Teaching and routine labs still fill 10 mL pipettes with rubber bulbs, and students overshoot the mark or suck liquid into the bulb. I want us to make a hand-held pipette filler with a thumbwheel. You hold it in one fist, roll the liquid up and set it on a 0.1 mL mark. It has to stay there with the thumb off, with a column up to 300 mm high. Without changing grip you must also be able to let the pipette drain by itself. One filling has to take the whole 10 mL in ten thumb strokes at most, and no control should need more than 10 N.

It must take pipettes with mouth ends from 4.8 to 8.0 mm, pushed in with 25 N or less. Closed, keep it under 165 mm long and 40 mm thick for a coat pocket, and under 35 g so it doesn't tip a pipette standing in a flask. People will roll the wheel hard against the ends of its travel, so allow for 20 N of thumb. It gets wiped with 70% ethanol. For cleaning it comes apart without tools, and the pieces go through steam at 121 °C for 20 minutes.

We're planning on 100,000 a year at about 2 euros factory cost, packed. We're a plastics and rubber moulding shop: anything in metal has to be bought in, and the assembly bench has no gluing or welding, so it must go together by hand.

The designer's answer:

**How much air, and how long a barrel**

The pump moves only air. A 300 mm water column pulls with 1000 × 9.81 × 0.3 = 2.9 kPa, about 3% of an atmosphere. With some 13 mL of air above the liquid, that stretches the air by 0.4 mL, so 10 mL of liquid needs about 10.4 mL of piston travel. I want room to go past the mark and come back, so I aim at 12.5 mL.

Bore and stroke trade against each other. A 12 mm bore needs 110 mm of stroke. The parts outside the stroke take about 71 mm, so the filler would be 181 mm long and fail the pocket limit. An 18 mm bore needs only 49 mm, but 0.1 mL then becomes 0.4 mm of piston, which is hard to set. I take a bore of about 14.5 mm (165 mm²) and 76 mm of stroke. The closed length comes to 147 mm.

**Driving the piston and holding it**

The suction on the piston is 0.003 N/mm² × 165 mm² = 0.5 N. A greased seal should drag with 5 to 7 N, an estimate still to be tested. The drag alone therefore holds any setting, and I need no ratchet or brake.

A smooth roller on a smooth rod would be the simplest drive. With greasy plastic at a friction of 0.2, 7 N of drag needs 35 N of constant squeeze, and plastic creeps under that. I use a rack and pinion. Twelve teeth of module 1.25 give a pitch radius of 7.5 mm, so the stroke takes 1.6 turns. At 20° a 12-tooth pinion is undercut unless it is shifted by about 0.3; at 25° the limit is 11.2 teeth, so I take 25°.

The wheel is 19 mm across. The thumb moves 76 × 9.5 / 7.5 = 96 mm for the full stroke, or eight strokes of 12 mm, and 0.1 mL is 0.77 mm at the rim.

The pinion sits between two rims and reaches the rack through a window in the barrel. The rims straddle the 3 mm rack with 0.2 mm on each side, which keeps the plunger from turning. A spool with teeth in its middle would need slides in the mould, so I split the wheel. One piece carries a rim and the pinion, the other a rim with a hexagon sleeve pressed into the pinion. Both leave plain two-plate moulds. If steam relaxes the press fit, the hexagon still drives and the barrel's ears keep the halves together.

A pad on the piston head, hollowed to the wheel's radius, lands on both rims as the upper stop. The top disc on the barrel's mouth is the lower one.

**Keeping the seal between two holes**

The vent has to open below the piston, and the window lies above it. With the plunger home, the front lip stands 0.4 mm above the vent's edge. At full stroke the rear lip ends about 1.7 mm below the window.

The seal is a closed silicone cap with two lips, stretched over a spool-shaped head, so air can't creep along the spool. Between the 10.5 mm spool and the bore it is squeezed 18% at the bottom and 14% at the top. The difference is the 0.2 mm of taper that lets the bore's core leave the mould.

The seal goes in from the top, past the window's edges, which could cut it. There I open the bore to 15.2 mm, offset toward the wheel. The back wall then still carries the rack's thrust, and a sloped lead-in below the window compresses the lips.

**Letting it drain**

The vent is 92 mm below the wheel's axis, out of the thumb's reach, so a button directly over it loses. A rocker brings the control up: its thumb end lies just below the wheel and its short arm presses a silicone cap on a raised nipple.

The spring has 0.5 mm wire, a 3.9 mm mean diameter and 8 working coils: 70,000 × 0.5⁴ / (8 × 3.9³ × 8) = 1.15 N/mm. Fitted at 9.5 mm from 13 mm free, it gives 4 N, or 6 N on the valve (× 30 / 19.5). Fully pressed it gives 7.3 N, which is 5.5 N at a thumb 40 mm from the pivot, after 3.8 mm of travel. A rib stops the lever with the coil at 6.6 mm; it would be solid at about 5.5 mm.

The cap lifts at least 1.1 mm. The 1.2 mm hole is then the narrowest place, and 1.4 mL/s of air through it costs only a few Pa, so the vent doesn't slow the pipette.

**One nose for all pipettes**

Separate adapters would get lost and cost money. One silicone cone, 9.3 to 4.3 mm over 22 mm, takes the whole range. An 8.0 mm end touches after 5.7 mm and should seat about 13 mm deep. A 4.8 mm end touches only at 19.8 mm, so I add a 5 mm throat, which makes its grip 7 mm long, and a lip of 3 mm bore that stops it.

A nut clamps the chuck's 3 mm ring on the neck's end face, by 0.5 mm or 17%. After another 0.3 mm it meets a flange on the barrel, so a strong hand can't crush the ring.

**Materials, moulds and the cost aim**

Polypropylene stands the steam and the ethanol and is cheap. All the hard parts we mould are medical PP and all the soft ones silicone. The spring, in 301 stainless, and the pivot pins are bought in. Moulded PP pins would be cheaper, and 200,000 steel ones a year work against the 2 euros, but the 20 N sum below shows PP too weak for the wheel. I take one pin, turned in 304 stainless, and use it twice, for wheel and lever. It snaps into a catch by its waist; a thumb on its tip pushes it free, and then its head can be pulled.

The barrel is injection moulded, parted along its axis, with one long core for the bore. A separate sleeve forms the neck's end, so that no seam crosses the chuck's seal. The plunger has ribs in place of a solid rod, for even cooling and low mass, and parts through the rack so that the teeth lie along the pull. The collar's thread comes off an unscrewing core. Seal, valve cap and chuck are compression moulded, with the parting kept off their sealing faces.

**Putting it together**

1. Stretch the seal over the plunger's head, grease it, and slide the plunger in from the top.
2. Press the wheel's halves together, mesh them with the rack and push in the first pin until it clicks.
3. Put the spring on the barrel's peg, which grips it. Press the valve cap into the lever, set the lever on the spring and push in the second pin.
4. Plug in the chuck and screw on the collar.
5. Cycle it, then test vacuum decay and venting.

**Check against the brief**

- 10 mL in one filling: met, 12.5 mL swept.
- Ten thumb strokes: met with eight of 12 mm.
- Setting to 0.1 mL: the gearing allows it; to be tested, because the seal needs more force to start than to keep moving.
- Holding a 300 mm column: drag is about ten times the pull; leakage to be tested.
- Draining without a change of grip: met in layout, as the thumb's place on the lever is only 33 mm below the wheel's axis; flow to be tested.
- 10 N at the controls: the lever needs about 5.5 N from the spring. The wheel should start at about 7.5 N; to be tested.
- Pipettes of 4.8 to 8.0 mm with 25 N: the cone covers them. I estimate 20 N for the largest; to be tested.
- Size: met, 147 mm long (limit 165) and 33 mm thick (limit 40).
- Mass: met, about 29 g (limit 35), of which the plain tube is 11 g.
- 20 N against the stops: met by calculation for a single push; fatigue at the pinion's 0.4 mm root fillets has yet to be worked out and tested. The teeth see 20 × 9.5 / 7.5 = 25 N, and the pinion's root 6 × 25 × 2.5 / (3.4 × 2.28²) = 21 MPa, which PP takes. At the lower stop, though, thumb and tooth load add up to 45 N on the pin, and its 2.3 mm waist is the weak spot. Each rim puts half of that on the pin, 2.3 mm from the middle of the ear: 32 × 22.5 × 2.3 / (π × 2.3³) = 43 MPa. PP yields at 30 to 35, 304 stainless only at about 200. Both pins are steel, because they come out for cleaning and a plastic one could go back into the wheel. That adds cost and 2 × 0.11 cm³ × (7.9 − 0.9) g/cm³ = 1.5 g.
- Ethanol and steam: materials chosen for both; repeated cycles to be tested.
- Apart without tools: the collar unscrews and the pins push out by thumb, at an estimated 10 to 20 N; to be tested.
- Assembly by hand, without glue or welding: every join snaps, presses or screws, so neither is needed; the hand force for the wheel's press fit, with 0.08 mm of interference, is to be tested.
- 2 euros: not costed. The two-plate wheel moulds and having only two kinds of bought part serve it; the steel pins, 200,000 a year, work against it and have to be priced.

Two more weaknesses stay open. The seal depends on fresh grease after each cleaning; we must ask some labs whether they will do that, or else find a self-lubricating silicone. Nothing filters the air path, so overfilling wets the chuck and the barrel. That is the bulb's old fault, so a hydrophobic filter behind the chuck has to be designed in before release, and its resistance checked against draining.

design.py (build123d, millimetres) builds the pieces and their assembly, and ends with product, the parts list, where each made piece names the folder of its shop programs. Its other words: bodies: what moves as one, the first standing still; joins: how the copies of a body hold; joints: a tree, each at 0 in the pose drawn; holds_by: the pair that keeps a setting, or hand, or load; stops: copies that meet at the end of a range; couples: gears, screws, belts and cables; springs: their two ends; order: each copy with the way it comes from, and how far; show: about six seconds of the product at work; stands: false if it is held, hung or bolted down; comes_out: pulls right out; yearly: how many are made in a year; spec: the ratings, loads, sizes and flows of such a product; tolerances: datums, sizes and fits that matter, by piece.

FILE: design.py
"""Thumbwheel pipette filler, 10 mL. It lies along Y, nose toward -Y, with wheel and lever on the -X side."""
from math import acos, cos, degrees, pi, radians, sin, tan

from build123d import *


draft_deg = 1
slope = tan(radians(draft_deg))
face_slope = tan(radians(3))  # draft of the plunger's round faces

# Barrel: y runs from the end of its neck
barrel_d, barrel_len = 18, 132.5
bead_d, bead_len = 19.4, 4
bore_foot, bore_top, bore_end, stroke = 14.4, 14.6, 104.5, 76  # sweeps 12.5 mL
relief_d, relief_x, relief_from, mouth_bore = 15.2, -0.25, 106, 16.4  # the seal passes the window unsqueezed
neck_d, neck_pitch, neck_len, neck_bore, thread_len = 17, 2, 14.6, 12.4, 10  # round cap thread 17 x 2, 0.7 deep
flange_d, flange_t = 19, 0.9  # stops the collar before it crushes the chuck's ring
root_x = -5  # ears and lever walls start inside the tube
ear_r, ear_root, ear_gap, ear_width = 4.2, 10.5, 8.1, 12.4
wall_from, wall_to, wall_high, wall_low, wall_r = 39.5, 93, 17.3, 15.4, 3.5
wall_gap, wall_width, wall_blend, edge_break = 7.7, 11.3, 2, 0.3
end_wall, window_len = 1.5, 19.4
nipple_d = 5.4
vent_y, vent_d, seat_d = 24, 1.2, 3

# Pins: they slide in by hand, and a catch in wheel or lever snaps into their waist. z runs from the barrel's middle
pin_d, pin_tip = 2.3, 8.2
shank_d, shank_end, step_len, waist_len = 3, 3.6, 0.6, 2.9
pin_head_d, pin_head_t, pin_head_z = 5.5, 1.2, -6.8  # a fingernail goes under the head
wall_play, pivot_hole = 0.1, 3.2
catch_gap, catch_room, blade_t, finger_t, finger_sink = 2.4, 1, 0.7, 0.85, 0.7  # a pin pushes out with 10 to 20 N

# Thumbwheel and rack
wheel_x, wheel_y, wheel_d = -10.7, 116, 19
rim_t, rim_gap, knurls, knurl_depth = 2.2, 3.4, 60, 0.3
module, teeth, pressure_deg, shift, backlash, root_fillet = 1.25, 12, 25, 0.2, 0.15, 0.4
sleeve_af, sleeve_fit = 8.5, 0.08
pitch_r, tooth_pitch = module * teeth / 2, pi * module
wheel_turn = degrees(stroke / pitch_r)
finger_len = (rim_gap + waist_len) / 2 - 0.05
catch_z = finger_len - 0.4
finger_bore = [(pivot_hole / 2, -finger_sink), (pivot_hole / 2 - 0.15, catch_z - 0.45), (catch_gap / 2, catch_z)]  # a taper, then the bead's lead-in

# Plunger: y runs from the tip of its head
disc_d, disc_t = 22, 1.6
guide_d, rib_t, rib_x, rack_t, shoe_w, shoe_t = 14.2, 2, 0.4, 3, 6, 1.6
spool_d, spool_len, tip_d, tip_t, guide_t, hollow_d = 10.5, 3.6, 11.8, 1.2, 1.8, 7
pad_w, pad_h = 2.8, 2.3
seal_bore, seal_waist, seal_face, lip_d, lip_t = 10.25, 13.1, 1, 15, 0.9  # squeezed 14 to 18 % between spool and bore
head_len = tip_t + spool_len + guide_t
plunger_y = vent_y + 1 - tip_t  # both lips stay above the vent
stem_end = barrel_len - plunger_y

# Lever: y runs from its pivot, z from its underside to the thumb's face
pivot_x, pivot_y, lever_tilt, lever_swing = -14.2, 43.5, 3, 5.5
lever_w, lever_h, thumb_arm, valve_arm = 7.5, 5, 46.5, 19.5
cap_d, cap_t = 5.8, 1.5
channel_w, channel_h, spine_t, cup_d = 4.9, 3.3, 1.2, 4.8
lug_r, lug_front, lug_back, lug_blend, spine_back = 3.2, 6.5, 41, 6, 26
cap_stem, cap_ring, cap_squeeze, cup_vent = 4.9, 5.4, 0.6, 1.2
spring_arm, stop_arm, stop_t, peg_d, peg_len = 30, 43, 1.2, 3, 2.2
spring_d, spring_wire, spring_coils, spring_free, spring_fitted = 4.4, 0.5, 8, 13, 9.5
spring_seat = channel_h - spring_fitted
peg_grip = spring_d - 2 * spring_wire + 0.1

# Chuck and collar: z runs from the pipette's end
nose_d, nose_len = 13.3, 8
grip_from, grip_to, grip_len = 9.3, 4.3, 22
throat_len, stop_bore, stop_len = 5, 3, 2  # a throat grips thin pipettes, and a lip stops them
ring_d, ring_t, ring_squeeze = 15.3, 3, 0.5  # clear of the thread's crests
tail_from, tail_to, tail_ribs, tail_rib_t, tail_rib_len, tail_rib_d = 11, 9, 6, 1, 8, 12.8
chuck_len = grip_len + throat_len + stop_len
collar_d, collar_len, band_len, collar_face, collar_hole = 22, 20, 2.2, 19.8, 13.7
flutes, flute_r, flute_depth = 30, 0.8, 0.65
shoulder_t, skirt_bore, skirt_len, recess_d, recess_len = 2, 17.4, 6.5, 19.3, 1.2
collar_y = -(ring_t - ring_squeeze) - shoulder_t
chuck_y = collar_y - nose_len
collar_turn = 360 * (collar_y + collar_len - skirt_len) / neck_pitch

axis_z = disc_d / 2


def lever_plane(pressed=0):
    """The lever's underside, on the barrel."""
    return Plane(Pos(pivot_x, pivot_y) * Rot(0, 0, lever_tilt - pressed) * Rot(0, -90, 0))


def side_block(outline, width):
    """A block of that outline on the barrel's side, which narrows outward by the draft, with its edges broken."""
    with BuildPart() as block:
        with BuildSketch(Plane.YZ.offset(root_x)):
            Rectangle(3 * barrel_len, width)
        extrude(amount=-barrel_d, taper=draft_deg)
        extrude(outline, amount=width, both=True, mode=Mode.INTERSECT)
        sides = block.faces().sort_by(Axis.Z)
        chamfer([edge for edge in sides[0].edges() + sides[-1].edges() if edge.center().X < root_x - 0.1], edge_break)
    return block.part


def barrel_bore():
    """The chuck's seat, then the cylinder, which widens a little so that its core leaves"""
    with BuildPart() as bore:
        with BuildSketch():
            Polygon((0, 0), (neck_bore / 2, 0), (neck_bore / 2 + 0.15, neck_len), (bore_foot / 2, neck_len + 4), (bore_top / 2, bore_end),
                    (bore_top / 2, barrel_len - bead_len), (mouth_bore / 2, barrel_len), (0, barrel_len), align=None)
        revolve(axis=Axis.Y)
        # Relief with a lead-in below the window; it lies toward the wheel, so that the back wall still carries the rack
        with BuildSketch(Plane.XY.shift_origin((relief_x, 0, 0))):
            Polygon((0, bore_end), (bore_top / 2 + relief_x - 0.02, bore_end), (relief_d / 2, relief_from), (relief_d / 2 + 0.05, barrel_len), (0, barrel_len), align=None)
        revolve(axis=Axis((relief_x, 0, 0), (0, 1, 0)))
    return bore.part


def pin_seat():
    """The stepped hole through both walls; its cone guides the pin's tip and stops its shank"""
    wide, narrow, step = (shank_d + wall_play) / 2, (pin_d + wall_play) / 2, shank_end + 2 * wall_play
    with BuildPart() as seat:
        with BuildSketch(Plane.XZ):
            Polygon((0, -pin_tip), (wide, -pin_tip), (wide, step), (narrow, step + step_len), (narrow, pin_tip), (0, pin_tip), align=None)
        revolve(axis=Axis.Z)
    return seat.part


def make_barrel():
    r = barrel_d / 2
    with BuildSketch() as wall:
        Polygon((root_x, wall_from), (root_x, wall_to + 0.2), (-wall_low, wall_to), (-wall_high, wall_from + 0.3), align=None)
        fillet(wall.vertices().sort_by(Axis.X)[0], wall_r)
    with BuildSketch() as ear:
        with BuildLine():
            Line((root_x, wheel_y - ear_root / 2), (root_x, wheel_y + ear_root / 2))
            CenterArc((wheel_x, wheel_y), ear_r, 90, 180)
        make_hull()
    with BuildPart() as barrel:
        # Lever walls, closed at the upper end
        add(side_block(wall.sketch, wall_width))
        with BuildSketch(Plane.YZ.offset(root_x)):
            Rectangle(2 * (wall_to - end_wall), wall_gap)
        extrude(amount=-barrel_d, taper=-draft_deg, mode=Mode.SUBTRACT)
        # Tube with neck, flange and bead
        with BuildSketch() as tube:
            Polygon((0, 0), (neck_d / 2 - 0.6, 0), (neck_d / 2, 0.6), (neck_d / 2, neck_len), (flange_d / 2, neck_len), (flange_d / 2, neck_len + flange_t),
                    (r, neck_len + flange_t + 0.3), (r, barrel_len - bead_len - 0.7), (bead_d / 2, barrel_len - bead_len), (bead_d / 2, barrel_len), (0, barrel_len), align=None)
            fillet(tube.vertices().filter_by_position(Axis.X, r + 0.1, barrel_d).filter_by_position(Axis.Y, wheel_y, barrel_len), 0.6)
        revolve(axis=Axis.Y)
        # The walls blend into the tube
        roots = [barrel.edges().sort_by_distance((-r, (wall_from + wall_to) / 2, side * r))[0] for side in (1, -1)]
        fillet(roots, wall_blend)
        # Ears
        add(side_block(ear.sketch, ear_width))
        # The wheel's window between them
        with BuildSketch(Plane.YZ.offset(root_x)):
            with Locations((wheel_y, 0)):
                Rectangle(window_len, ear_gap)
        extrude(amount=-barrel_d, taper=-draft_deg, mode=Mode.SUBTRACT)
        # Vent nipple, square to the valve cap
        with Locations(lever_plane() * Pos(0, -valve_arm, cap_squeeze - cap_t)):
            Cone(nipple_d / 2, seat_d / 2 + 0.4, 5, align=(Align.CENTER, Align.CENTER, Align.MAX))
        chamfer(barrel.edges().filter_by(GeomType.CIRCLE).sort_by_distance((pivot_x, vent_y, 0))[0], 0.4)
        # Spring seat with a peg that grips the end coil, and the rib that stops the lever
        with Locations(lever_plane() * Pos(0, spring_arm, spring_seat)):
            Cone(spring_d / 2 + 0.5, spring_d / 2 + 0.2, 2, align=(Align.CENTER, Align.CENTER, Align.MAX))
            Cone(peg_grip / 2, peg_d / 2 - 0.1, peg_len, align=(Align.CENTER, Align.CENTER, Align.MIN))
        with BuildSketch(lever_plane(lever_swing)):
            with Locations((0, stop_arm)):
                Rectangle(wall_gap + 0.6, stop_t)
        extrude(amount=-5, taper=-4)
        # Bore, vent and pin holes
        add(barrel_bore(), mode=Mode.SUBTRACT)
        with BuildSketch(Plane.YZ):
            with Locations((vent_y, 0)):
                Circle(vent_d / 2)
        extrude(amount=pivot_x, mode=Mode.SUBTRACT)
        with Locations((wheel_x, wheel_y), (pivot_x, pivot_y)):
            add(pin_seat(), mode=Mode.SUBTRACT)
    return barrel.part


def make_plunger():
    pitch_x = wheel_x + pitch_r + shift * module
    root, crest = pitch_x + 1.25 * module, pitch_x - module
    half = lambda x: tooth_pitch / 4 - backlash / 2 + (x - pitch_x) * tan(radians(pressure_deg))
    mesh_y = wheel_y - plunger_y
    with BuildPart() as plunger:
        # Spool-shaped head
        with BuildSketch():
            Polygon((0, head_len - guide_t), (hollow_d / 2 - 0.2, head_len - guide_t), (hollow_d / 2, 0), (tip_d / 2 - 0.5, 0), (tip_d / 2, 0.6), (tip_d / 2, tip_t),
                    (spool_d / 2, tip_t + 0.03), (spool_d / 2, head_len - guide_t - 0.03), (guide_d / 2, head_len - guide_t + 0.1), (guide_d / 2, head_len),
                    (0, head_len + face_slope * guide_d / 2), align=None)
        revolve(axis=Axis.Y)
        # Cross-ribbed stem, with a shoe that takes the teeth's thrust to the bore
        with BuildSketch(Plane.XZ.offset(-head_len)) as cross:
            reach = guide_d / 2
            tip = rib_t / 2 - slope * reach
            with Locations((rib_x, 0)):
                Polygon((rib_t / 2, 0), (tip, reach), (-tip, reach), (-rib_t / 2, 0), (-tip, -reach), (tip, -reach), align=None)
            with Locations((root, 0)):
                Rectangle(reach - root, rib_t, align=(Align.MIN, Align.CENTER))
            fillet(cross.vertices().sort_by_distance((rib_x + rib_t / 2, 0))[:2], 0.5)
            with Locations((reach, 0)):
                Rectangle(shoe_t, shoe_w, align=(Align.MAX, Align.CENTER))
            Circle(reach - 0.05, mode=Mode.INTERSECT)
        extrude(amount=head_len - stem_end)
        # Hollowed pad on which both rims of the wheel land at full stroke
        with BuildSketch(Plane.XZ.offset(-head_len)):
            with Locations((-reach, 0)):
                Rectangle(pad_w, rim_gap + 2 * rim_t, align=(Align.MIN, Align.CENTER))
            Circle(reach - 0.05, mode=Mode.INTERSECT)
        extrude(amount=-pad_h)
        with Locations((wheel_x, mesh_y - stroke)):
            Cylinder(wheel_d / 2, guide_d, mode=Mode.SUBTRACT)
        # Rack
        with BuildSketch() as rack:
            with Locations((root, head_len)):
                Rectangle(-root, mesh_y - head_len + 3 * tooth_pitch, align=Align.MIN)
            with Locations([(0, mesh_y + (k + 0.5) * tooth_pitch) for k in range(-int(stroke / tooth_pitch) - 2, 3)]):
                Polygon((root, -half(root)), (root, half(root)), (crest, half(crest)), (crest, -half(crest)), align=None)
            fillet(rack.vertices().group_by(Axis.X)[1].sort_by(Axis.Y)[1:-1], root_fillet)
        extrude(amount=rack_t / 2, both=True)
        # Top disc
        with BuildSketch() as disc:
            Polygon((0, stem_end - face_slope * mouth_bore / 2), (disc_d / 2, stem_end + face_slope * (disc_d - mouth_bore) / 2),
                    (disc_d / 2, stem_end + disc_t), (0, stem_end + disc_t + face_slope * disc_d / 2), align=None)
            fillet(disc.vertices().group_by(Axis.X)[-1], 0.4)
        revolve(axis=Axis.Y)
    return plunger.part


def make_piston_seal():
    # Closed cap with two lips: it covers the head, so that no air passes along the spool's seam
    with BuildPart() as seal:
        with BuildSketch(Plane.XZ) as section:
            with Locations((0, -seal_face)):
                Rectangle(seal_waist / 2, seal_face + tip_t + spool_len, align=Align.MIN)
            with Locations((0, tip_t), (0, tip_t + spool_len - lip_t)):
                Rectangle(lip_d / 2, lip_t, align=Align.MIN)
            fillet(section.vertices().group_by(Axis.X)[-1], 0.4)
            fillet(section.vertices().sort_by_distance((seal_waist / 2, -seal_face))[0], 1)
            Polygon((0, 0), (tip_d / 2 - 0.5, 0), (tip_d / 2, 0.6), (tip_d / 2, tip_t), (seal_bore / 2, tip_t), (seal_bore / 2, head_len), (0, head_len),
                    align=None, mode=Mode.SUBTRACT)
        revolve(axis=Axis.Z)
    return seal.part


def knurled_rim():
    with BuildSketch() as rim:
        Circle(wheel_d / 2)
        with PolarLocations(wheel_d / 2, knurls, start_angle=180 / knurls):
            RegularPolygon(knurl_depth, 4, mode=Mode.SUBTRACT)
    return rim.sketch


def pinion_outline():
    base_r, root_r, tip_r = pitch_r * cos(radians(pressure_deg)), pitch_r - (1.25 - shift) * module, pitch_r + (1 + shift) * module
    involute = lambda r: tan(acos(base_r / r)) - acos(base_r / r)
    half = lambda r: (pi / 2 + 2 * shift * tan(radians(pressure_deg))) / teeth + involute(pitch_r) - involute(max(r, base_r))
    flank = lambda r, side: (r * cos(half(r)), side * r * sin(half(r)))
    with BuildSketch() as tooth:
        with BuildLine():
            for side in (1, -1):
                ThreePointArc(flank(base_r, side), flank((base_r + tip_r) / 2, side), flank(tip_r, side))
            Line(flank(tip_r, 1), flank(tip_r, -1))
            Polyline(flank(base_r, 1), flank(root_r - 0.2, 1), flank(root_r - 0.2, -1), flank(base_r, -1))
        make_face()
    with BuildSketch() as pinion:
        Circle(root_r)
        with PolarLocations(0, teeth):
            add(tooth.sketch)
        fillet(pinion.vertices().sort_by_distance((0, 0))[:2 * teeth], root_fillet)
    return pinion.sketch


def make_thumbwheel():
    with BuildPart() as wheel:
        with BuildSketch(Plane.XY.offset(rim_gap / 2)):
            add(knurled_rim())
        extrude(amount=rim_t)
        # Pinion with a hexagon socket for the second rim
        with BuildSketch(Plane.XY.offset(rim_gap / 2)):
            add(pinion_outline())
            RegularPolygon(sleeve_af / 2, 6, major_radius=False, mode=Mode.SUBTRACT)
        extrude(amount=-rim_gap)
        Hole(pivot_hole / 2)
    return wheel.part


def pin_collet():
    """Four fingers whose beads snap into the pin's waist"""
    with BuildPart() as collet:
        with BuildSketch(Plane.XZ):
            Polygon(*finger_bore, (catch_gap / 2, finger_len), (catch_gap / 2 + finger_t + 0.1, finger_len), (pivot_hole / 2 + finger_t, -finger_sink), align=None)
        revolve(axis=Axis.Z)
        for turn in (0, 90):
            Box(sleeve_af, catch_room, 2 * rim_gap, rotation=(0, 0, turn), mode=Mode.SUBTRACT)
    return collet.part


def make_wheel_rim():
    # A piece of its own, so that the pinion between the rims leaves its mould
    with BuildPart() as rim:
        with BuildSketch():
            add(knurled_rim())
        extrude(amount=-rim_t)
        # Hexagon sleeve, pressed into the pinion, with the pin's catch inside it
        with BuildSketch():
            RegularPolygon((sleeve_af + sleeve_fit) / 2, 6, major_radius=False)
        extrude(amount=rim_gap - 0.2)
        chamfer(rim.faces().sort_by(Axis.Z)[-1].edges(), 0.3)
        with BuildSketch(Plane.XY.offset(-finger_sink)):
            Circle(pivot_hole / 2 + finger_t + catch_room)
        extrude(amount=rim_gap + finger_sink, mode=Mode.SUBTRACT)
        Hole(pivot_hole / 2)
        add(pin_collet())
    return rim.part


def make_pin():
    # Solid, with a thicker shank and a waist between the walls
    r, shank, waist, flank = pin_d / 2, shank_d / 2, waist_len / 2, (shank_d - pin_d) / 2
    with BuildPart() as pin:
        with BuildSketch(Plane.XZ) as section:
            Polygon((0, pin_head_z - pin_head_t), (pin_head_d / 2, pin_head_z - pin_head_t), (pin_head_d / 2, pin_head_z), (shank, pin_head_z),
                    (shank, -waist - flank), (r, -waist), (r, waist), (shank, waist + flank), (shank, shank_end), (r, shank_end + step_len),
                    (r, pin_tip), (0, pin_tip), align=None)
            fillet(section.vertices().group_by(Axis.X)[-1], 0.4)
            fillet(section.vertices().sort_by_distance((r, pin_tip))[0], 0.5)
        revolve(axis=Axis.Z)
    return pin.part


def make_lever():
    catch_len = catch_gap + 2 * (blade_t + catch_room)
    with BuildPart() as lever:
        with BuildSketch() as outline:
            with Locations((0, -valve_arm)):
                Circle(lever_w / 2)
                Rectangle(lever_w, valve_arm + thumb_arm, align=(Align.CENTER, Align.MIN))
            fillet(outline.vertices().group_by(Axis.Y)[-1], 0.8)
        extrude(amount=lever_h, taper=draft_deg)
        fillet(lever.faces().sort_by(Axis.Z)[-1].edges(), 0.5)
        # Pivot lugs, which run out into both arms
        with BuildSketch(Plane.YZ):
            with BuildLine():
                Line((-lug_front, 0), (lug_back, 0))
                CenterArc((0, 0), lug_r, 180, 180)
            make_hull()
        extrude(amount=lever_w / 2, both=True)
        fillet(lever.edges().sort_by_distance((0, -lug_front, 0))[0], lug_blend)
        # Ribbed channel on the underside; two cross ribs lead the spine's load round the pin's catch
        with BuildSketch(Plane.XY.offset(-lug_r)):
            with Locations((0, lever_w / 2 - valve_arm)):
                Rectangle(channel_w + 0.1, valve_arm + thumb_arm - lever_w / 2 - 1.3, align=(Align.CENTER, Align.MIN))
                Rectangle(spine_t, valve_arm + spine_back - lever_w / 2, align=(Align.CENTER, Align.MIN), mode=Mode.SUBTRACT)
            Rectangle(lever_w, catch_len + 2 * spine_t, mode=Mode.SUBTRACT)
            Rectangle(channel_w + 0.1, catch_len)
        extrude(amount=lug_r + channel_h, taper=draft_deg, mode=Mode.SUBTRACT)
        with Locations(Plane.YZ):
            Hole(pivot_hole / 2)
        # Two blades that snap into the pin's waist
        with BuildSketch(Plane.XY.offset(channel_h)):
            with GridLocations(0, catch_gap + blade_t, 1, 2):
                Rectangle(waist_len - 0.2, blade_t)
        extrude(amount=-channel_h - 0.8)
        # Cup, with a groove that lets the air out from under the valve cap
        with BuildSketch():
            with Locations((0, -valve_arm)):
                Circle(cup_d / 2)
            with Locations((0, cup_d / 2 - valve_arm)):
                Circle(cup_vent / 2)
        extrude(amount=channel_h, mode=Mode.SUBTRACT)
        # Spring peg
        with Locations((0, spring_arm, channel_h)):
            Cone(peg_d / 2 - 0.3, peg_d / 2, peg_len, align=(Align.CENTER, Align.CENTER, Align.MAX))
    return lever.part


def make_valve_cap():
    with BuildPart() as cap:
        Cylinder(cap_d / 2, cap_t, align=(Align.CENTER, Align.CENTER, Align.MAX))
        # Stem that stands on the floor of the lever's cup, with a ring that grips its wall
        Cylinder(cap_stem / 2, channel_h, align=(Align.CENTER, Align.CENTER, Align.MIN))
        ends = cap.edges().filter_by(GeomType.CIRCLE).sort_by(Axis.Z)
        fillet([ends[0], ends[-1]], 0.5)
        with Locations((0, 0, channel_h / 2)):
            Torus(cap_ring / 2 - 0.6, 0.6)
    return cap.part


def make_spring():
    # Compression coil under the thumb arm
    with BuildPart() as spring:
        with BuildSketch():
            Circle(spring_d / 2)
            Circle(spring_d / 2 - spring_wire, mode=Mode.SUBTRACT)
        extrude(amount=spring_fitted)
    return spring.part


def make_chuck():
    ring_z = nose_len + shoulder_t
    tail_z, stop_z = ring_z + ring_t, chuck_len - stop_len
    with BuildPart() as chuck:
        # Nose, ring and tail, each with room to swell round a pipette in collar and neck
        with BuildSketch(Plane.XZ) as section:
            Polygon((grip_from / 2, 0), (nose_d / 2 - 0.2, 0), (nose_d / 2, nose_len), (nose_d / 2 - 0.1, ring_z), (ring_d / 2, ring_z), (ring_d / 2, tail_z),
                    (tail_from / 2, tail_z), (tail_to / 2, chuck_len), (stop_bore / 2, chuck_len), (stop_bore / 2, stop_z), (grip_to / 2, stop_z),
                    (grip_to / 2, grip_len), align=None)
            fillet(section.vertices().sort_by_distance((nose_d / 2, 0))[0], 0.9)
            fillet(section.vertices().sort_by_distance((grip_from / 2, 0))[0], 0.3)
        revolve(axis=Axis.Z)
        # Ribs that centre and steady the tail
        with BuildSketch(Plane.XZ):
            Polygon((tail_to / 2, tail_z), (tail_rib_d / 2, tail_z), (tail_rib_d / 2, tail_z + tail_rib_len), (tail_to / 2, tail_z + tail_rib_len + 3), align=None)
        rib = extrude(amount=tail_rib_t / 2, both=True, mode=Mode.PRIVATE)
        with PolarLocations(0, tail_ribs):
            add(rib)
    return chuck.part


def make_collar():
    r, ribbed = collar_d / 2, collar_len - band_len
    with BuildPart() as collar:
        with BuildSketch(Plane.XZ) as section:
            Polygon((collar_hole / 2, 0), (collar_face / 2, 0), (r - slope * ribbed, 1.2), (r, ribbed), (r, collar_len), (recess_d / 2, collar_len),
                    (recess_d / 2, collar_len - recess_len), (skirt_bore / 2 + 0.05, collar_len - recess_len), (skirt_bore / 2, collar_len - skirt_len + 0.3),
                    (neck_d / 2, collar_len - skirt_len), (neck_d / 2, shoulder_t), (collar_hole / 2, shoulder_t), align=None)
            fillet(section.vertices().sort_by_distance((neck_d / 2, shoulder_t))[0], 0.5)
            fillet(section.vertices().sort_by_distance((r, collar_len))[0], 0.3)
        revolve(axis=Axis.Z)
        with PolarLocations(r - flute_depth + flute_r, flutes):
            with Locations(Pos(0, 0, ribbed) * Rot(0, draft_deg, 0)):
                Cone(flute_r + 0.1, flute_r, collar_len, align=(Align.CENTER, Align.CENTER, Align.MAX), mode=Mode.SUBTRACT)
    return collar.part


on_axis = Pos(0, 0, axis_z)
along_y = Rot(-90, 0, 0)
on_wheel = on_axis * Pos(wheel_x, wheel_y)
on_lever = on_axis * lever_plane().location

if __name__ == "__main__":
    pin = make_pin()
    assembly = Compound(children=[
        on_axis * make_barrel(),  # Barrel-1
        on_axis * Pos(0, plunger_y) * make_plunger(),  # Plunger-1
        on_axis * Pos(0, plunger_y) * along_y * make_piston_seal(),  # Piston seal-1
        on_wheel * make_thumbwheel(),  # Thumbwheel-1
        on_wheel * Pos(0, 0, -rim_gap / 2) * make_wheel_rim(),  # Wheel rim-1
        on_wheel * pin,  # Pin-1
        on_axis * Pos(pivot_x, pivot_y) * pin,  # Pin-2
        on_lever * make_lever(),  # Lever-1
        on_lever * Pos(0, -valve_arm) * make_valve_cap(),  # Valve cap-1
        on_lever * Pos(0, spring_arm, spring_seat) * make_spring(),  # Spring-1
        on_axis * Pos(0, chuck_y) * along_y * make_chuck(),  # Chuck-1
        on_axis * Pos(0, collar_y) * along_y * make_collar(),  # Collar-1
    ])


def lever_point(y, z):
    return list((on_lever * Pos(0, y, z)).position)


def rim_point(turn):
    """The place on the upper rim that lies outermost, under the thumb, at that turn of the wheel."""
    return list((on_wheel * Rot(0, 0, -turn) * Pos(-wheel_d / 2, 0, (rim_gap + rim_t) / 2)).position)


neck_thread = {"male": True, "d": neck_d, "pitch": neck_pitch, "from": [0, 0, 0], "to": [0, thread_len, 0]}
collar_thread = {"male": False, "d": neck_d, "pitch": neck_pitch, "from": [0, 0, collar_len - skirt_len], "to": [0, 0, shoulder_t + 0.5]}
white = "#f2f2f4 plastic"
thumb_turn = wheel_turn / 8
piston_fit = ["Piston seal-1", "Barrel-1"]
disc_top = [0, barrel_len + disc_t + face_slope * disc_d / 2, axis_z]
wall_middle = (wall_gap + wall_width) / 4 + 0.25
pin_band = [-0.035, 0.035]  # keeps the pins free in every pairing

product = {
    "name": "Thumbwheel pipette filler, 10 mL",
    "yearly": 100000,
    "pieces": {
        "Barrel": {"folder": "barrel", "material": "PP medical", "finish": "#079a48 plastic", "threads": [neck_thread]},
        "Plunger": {"folder": "plunger", "material": "PP medical", "finish": white},
        "Piston seal": {"folder": "piston_seal", "material": "silicone", "finish": "#dcdcd6 rubber"},
        "Thumbwheel": {"folder": "thumbwheel", "material": "PP medical", "finish": white},
        "Wheel rim": {"folder": "wheel_rim", "material": "PP medical", "finish": white},
        "Pin": {"folder": "pin", "material": "stainless steel 304", "finish": "stainless steel"},
        "Lever": {"folder": "lever", "material": "PP medical", "finish": white},
        "Valve cap": {"folder": "valve_cap", "material": "silicone", "finish": "#dcdcd6 rubber"},
        "Spring": {"folder": "spring", "material": "stainless spring steel 301", "finish": "stainless steel"},
        "Chuck": {"folder": "chuck", "material": "silicone", "finish": "#ebe7dc rubber"},
        "Collar": {"folder": "collar", "material": "PP medical", "finish": "#ece7de plastic", "threads": [collar_thread]},
    },
    "bodies": {
        "barrel": ["Barrel-1"],
        "plunger": ["Plunger-1", "Piston seal-1"],
        "wheel": ["Thumbwheel-1", "Wheel rim-1", "Pin-1"],
        "lever": ["Lever-1", "Valve cap-1", "Pin-2"],
        "collar": ["Collar-1"],
    },
    "joins": [
        # A thumb on its tip pushes each pin out of its catch, for service
        ["Pin-1", "Wheel rim-1", "snap"],
        ["Pin-2", "Lever-1", "snap"],
        ["Wheel rim-1", "Thumbwheel-1", "press"],
        ["Valve cap-1", "Lever-1", "press"],
        ["Chuck-1", "Barrel-1", "press"],  # its ribs grip the neck; the collar's clamp on its ring holds and seals it
    ],
    "joints": [
        {"name": "wheel", "type": "hinge", "on": "barrel", "moves": "wheel", "at": [wheel_x, wheel_y, axis_z], "axis": [0, 0, 1], "range": [0, wheel_turn]},
        {"name": "plunger", "type": "slide", "on": "barrel", "moves": "plunger", "at": [0, plunger_y, axis_z], "axis": [0, 1, 0], "range": [0, stroke],
         "holds_by": piston_fit},
        {"name": "lever", "type": "hinge", "on": "barrel", "moves": "lever", "at": [pivot_x, pivot_y, axis_z], "axis": [0, 0, -1], "range": [0, lever_swing]},
        {"name": "collar", "type": "screw", "on": "barrel", "moves": "collar", "at": [0, 0, axis_z], "axis": [0, -1, 0], "pitch": neck_pitch, "range": [0, collar_turn],
         "comes_out": True, "holds_by": ["Collar-1", "Chuck-1"]},
    ],
    "couples": [{"follows": "plunger", "drive": "wheel", "ratio": stroke / wheel_turn, "between": ["Plunger-1", "Thumbwheel-1"]}],
    "stops": [
        {"joint": "plunger", "at": 0, "between": ["Plunger-1", "Barrel-1"]},
        {"joint": "plunger", "at": stroke, "between": ["Plunger-1", "Thumbwheel-1"]},  # the pad meets both rims
        {"joint": "lever", "at": 0, "between": ["Valve cap-1", "Barrel-1"]},
        {"joint": "lever", "at": lever_swing, "between": ["Lever-1", "Barrel-1"]},
        {"joint": "collar", "at": 0, "between": ["Collar-1", "Chuck-1"]},
    ],
    "springs": [{"copy": "Spring-1", "from": ["barrel", lever_point(spring_arm, spring_seat)], "to": ["lever", lever_point(spring_arm, channel_h)]}],
    "order": [
        {"put": ["Barrel-1"]},
        {"group": "piston", "steps": [{"put": ["Plunger-1"]}, {"put": ["Piston seal-1"], "from": [0, -1, 0], "travel": 10}]},
        {"put": ["@piston"], "from": [0, 1, 0], "travel": 115},  # the seal first gets silicone grease
        {"group": "wheel", "steps": [{"put": ["Thumbwheel-1"]}, {"put": ["Wheel rim-1"], "from": [0, 0, -1], "travel": 8}]},
        {"put": ["@wheel"], "from": [-1, 0, 0], "travel": 20},
        {"put": ["Pin-1"], "from": [0, 0, -1], "travel": 20},
        {"put": ["Spring-1"], "from": [-1, 0, 0], "travel": 12},
        {"group": "rocker", "steps": [{"put": ["Lever-1"]}, {"put": ["Valve cap-1"], "from": list(-lever_plane().z_dir), "travel": 8}]},
        {"put": ["@rocker"], "from": [-1, 0, 0], "travel": 15},
        {"put": ["Pin-2"], "from": [0, 0, -1], "travel": 20},
        {"put": ["Chuck-1"], "from": [0, -1, 0], "travel": 15},
        {"put": ["Collar-1"], "from": [0, -1, 0], "travel": 32},  # screwed on until the ring is squeezed
    ],
    "show": [
        {"move": {"wheel": wheel_turn}, "seconds": 2.5},
        {"move": {"wheel": wheel_turn - thumb_turn}, "seconds": 0.8},
        {"move": {"lever": lever_swing}, "seconds": 0.6},
        {"move": {"lever": 0}, "seconds": 0.6},
        {"move": {"wheel": 0}, "seconds": 1.5},
    ],
    "stands": False,
    "tolerances": {
        "Pin": {"features": [{"at": [0, d / 2, side * wall_middle], "size": pin_band} for d, side in ((pin_d, 1), (shank_d, -1))]},
        "Barrel": {"features": [{"at": [x, y, side * wall_middle], "size": pin_band} for x, y in ((wheel_x, wheel_y), (pivot_x, pivot_y)) for side in (1, -1)]},
    },
    "spec": {
        "size": [32.6, 147, 22],
        "grams": 29,
        "mates": [["Chuck-1", "nose"]],
        "wetted": ["Chuck-1", "Barrel-1", "Piston seal-1", "Valve cap-1"],  # only by vapour or after overfilling
        "meets": ["water", "ethanol", "autoclave"],  # in pieces: the collar and both pins come off by hand, which frees the spring
        "range_c": [4, 121],
        "work": [{"drive": "wheel", "by": "finger", "out": "plunger", "travel": stroke, "newtons": 0.5}],
        "loads": [{"joint": "wheel", "newtons": 20}, {"joint": "lever", "newtons": 15}, {"on": "Plunger-1", "newtons": 30, "way": [0, -1, 0], "at": disc_top},
                  {"on": "Chuck-1", "newtons": 20, "way": [0, 1, 0], "at": [grip_from / 2, chuck_y, axis_z]}],
        # Room air enters by the vent, under 0.03 bar of suction; with the lever at 0 the valve cap covers the vent's mouth from outside
        "flows": [{"of": "air", "bar": 0.03, "in": [-barrel_d / 2 - 2, vent_y, axis_z], "out": [0, chuck_y + 2, axis_z], "open": {"lever": lever_swing}, "bore": 1}],
        # The pipette's curves are for an 8 mm mouth end, the piston's for a greased seal
        "acts": [
            {"act": "insert pipette", "mate": "serological pipette", "from": 0, "to": 13, "hold": "Barrel-1", "at": [0, chuck_y, axis_z], "by": ["Chuck-1"],
             "curve": [[0, 0], [5.7, 0], [8, 2], [10, 6], [13, 20]], "source": "worked"},
            {"act": "roll wheel to fill, one of eight thumb strokes", "joint": "wheel", "from": 0, "to": thumb_turn, "grip": "Thumbwheel-1",
             "at": rim_point(thumb_turn / 2), "hold": "Barrel-1", "by": [piston_fit, "grease", "suction"],
             "curve": [[0, 0], [4, 7.4], [12, 5.7], [thumb_turn, 6]], "source": "worked"},
            {"act": "roll wheel back to meter", "joint": "wheel", "from": wheel_turn, "to": wheel_turn - thumb_turn, "grip": "Thumbwheel-1",
             "at": rim_point(wheel_turn - thumb_turn / 2), "hold": "Barrel-1", "by": [piston_fit, "grease"],
             "curve": [[wheel_turn, 0], [wheel_turn - 4, 5.6], [wheel_turn - 12, 4.2], [wheel_turn - thumb_turn, 4.4]], "source": "worked"},
            {"act": "press lever to drain", "joint": "lever", "from": 0, "to": lever_swing, "grip": "Lever-1", "at": lever_point(40, lever_h), "hold": "Barrel-1",
             "by": ["Spring-1"], "curve": [[0, 0], [1.8, 4.5], [lever_swing - 0.1, 6.4], [lever_swing, 8]], "source": "worked"},
            {"act": "push plunger home", "joint": "plunger", "from": stroke, "to": 0, "grip": "Plunger-1", "at": disc_top, "hold": "Barrel-1",
             "by": [piston_fit, "grease"], "curve": [[stroke, 0], [stroke - 0.5, 7.1], [stroke - 1.5, 5.3], [0.3, 7.2], [0, 12]], "source": "worked"},
            {"act": "pull pipette out", "mate": "serological pipette", "from": 13, "to": 0, "hold": "Barrel-1", "at": [0, chuck_y, axis_z], "by": ["Chuck-1"],
             "curve": [[13, 0], [12.5, 15], [10, 5], [5.7, 0], [0, 0]], "source": "worked"},
            {"act": "unscrew collar for cleaning", "joint": "collar", "from": 0, "to": collar_turn, "grip": "Collar-1", "at": [collar_d / 2, collar_y + collar_len / 2, axis_z],
             "hold": "Barrel-1", "by": [["Collar-1", "Chuck-1"]], "curve": [[0, 0], [5, 200], [90, 15], [collar_turn, 5]], "source": "worked"},
        ],
    },
}
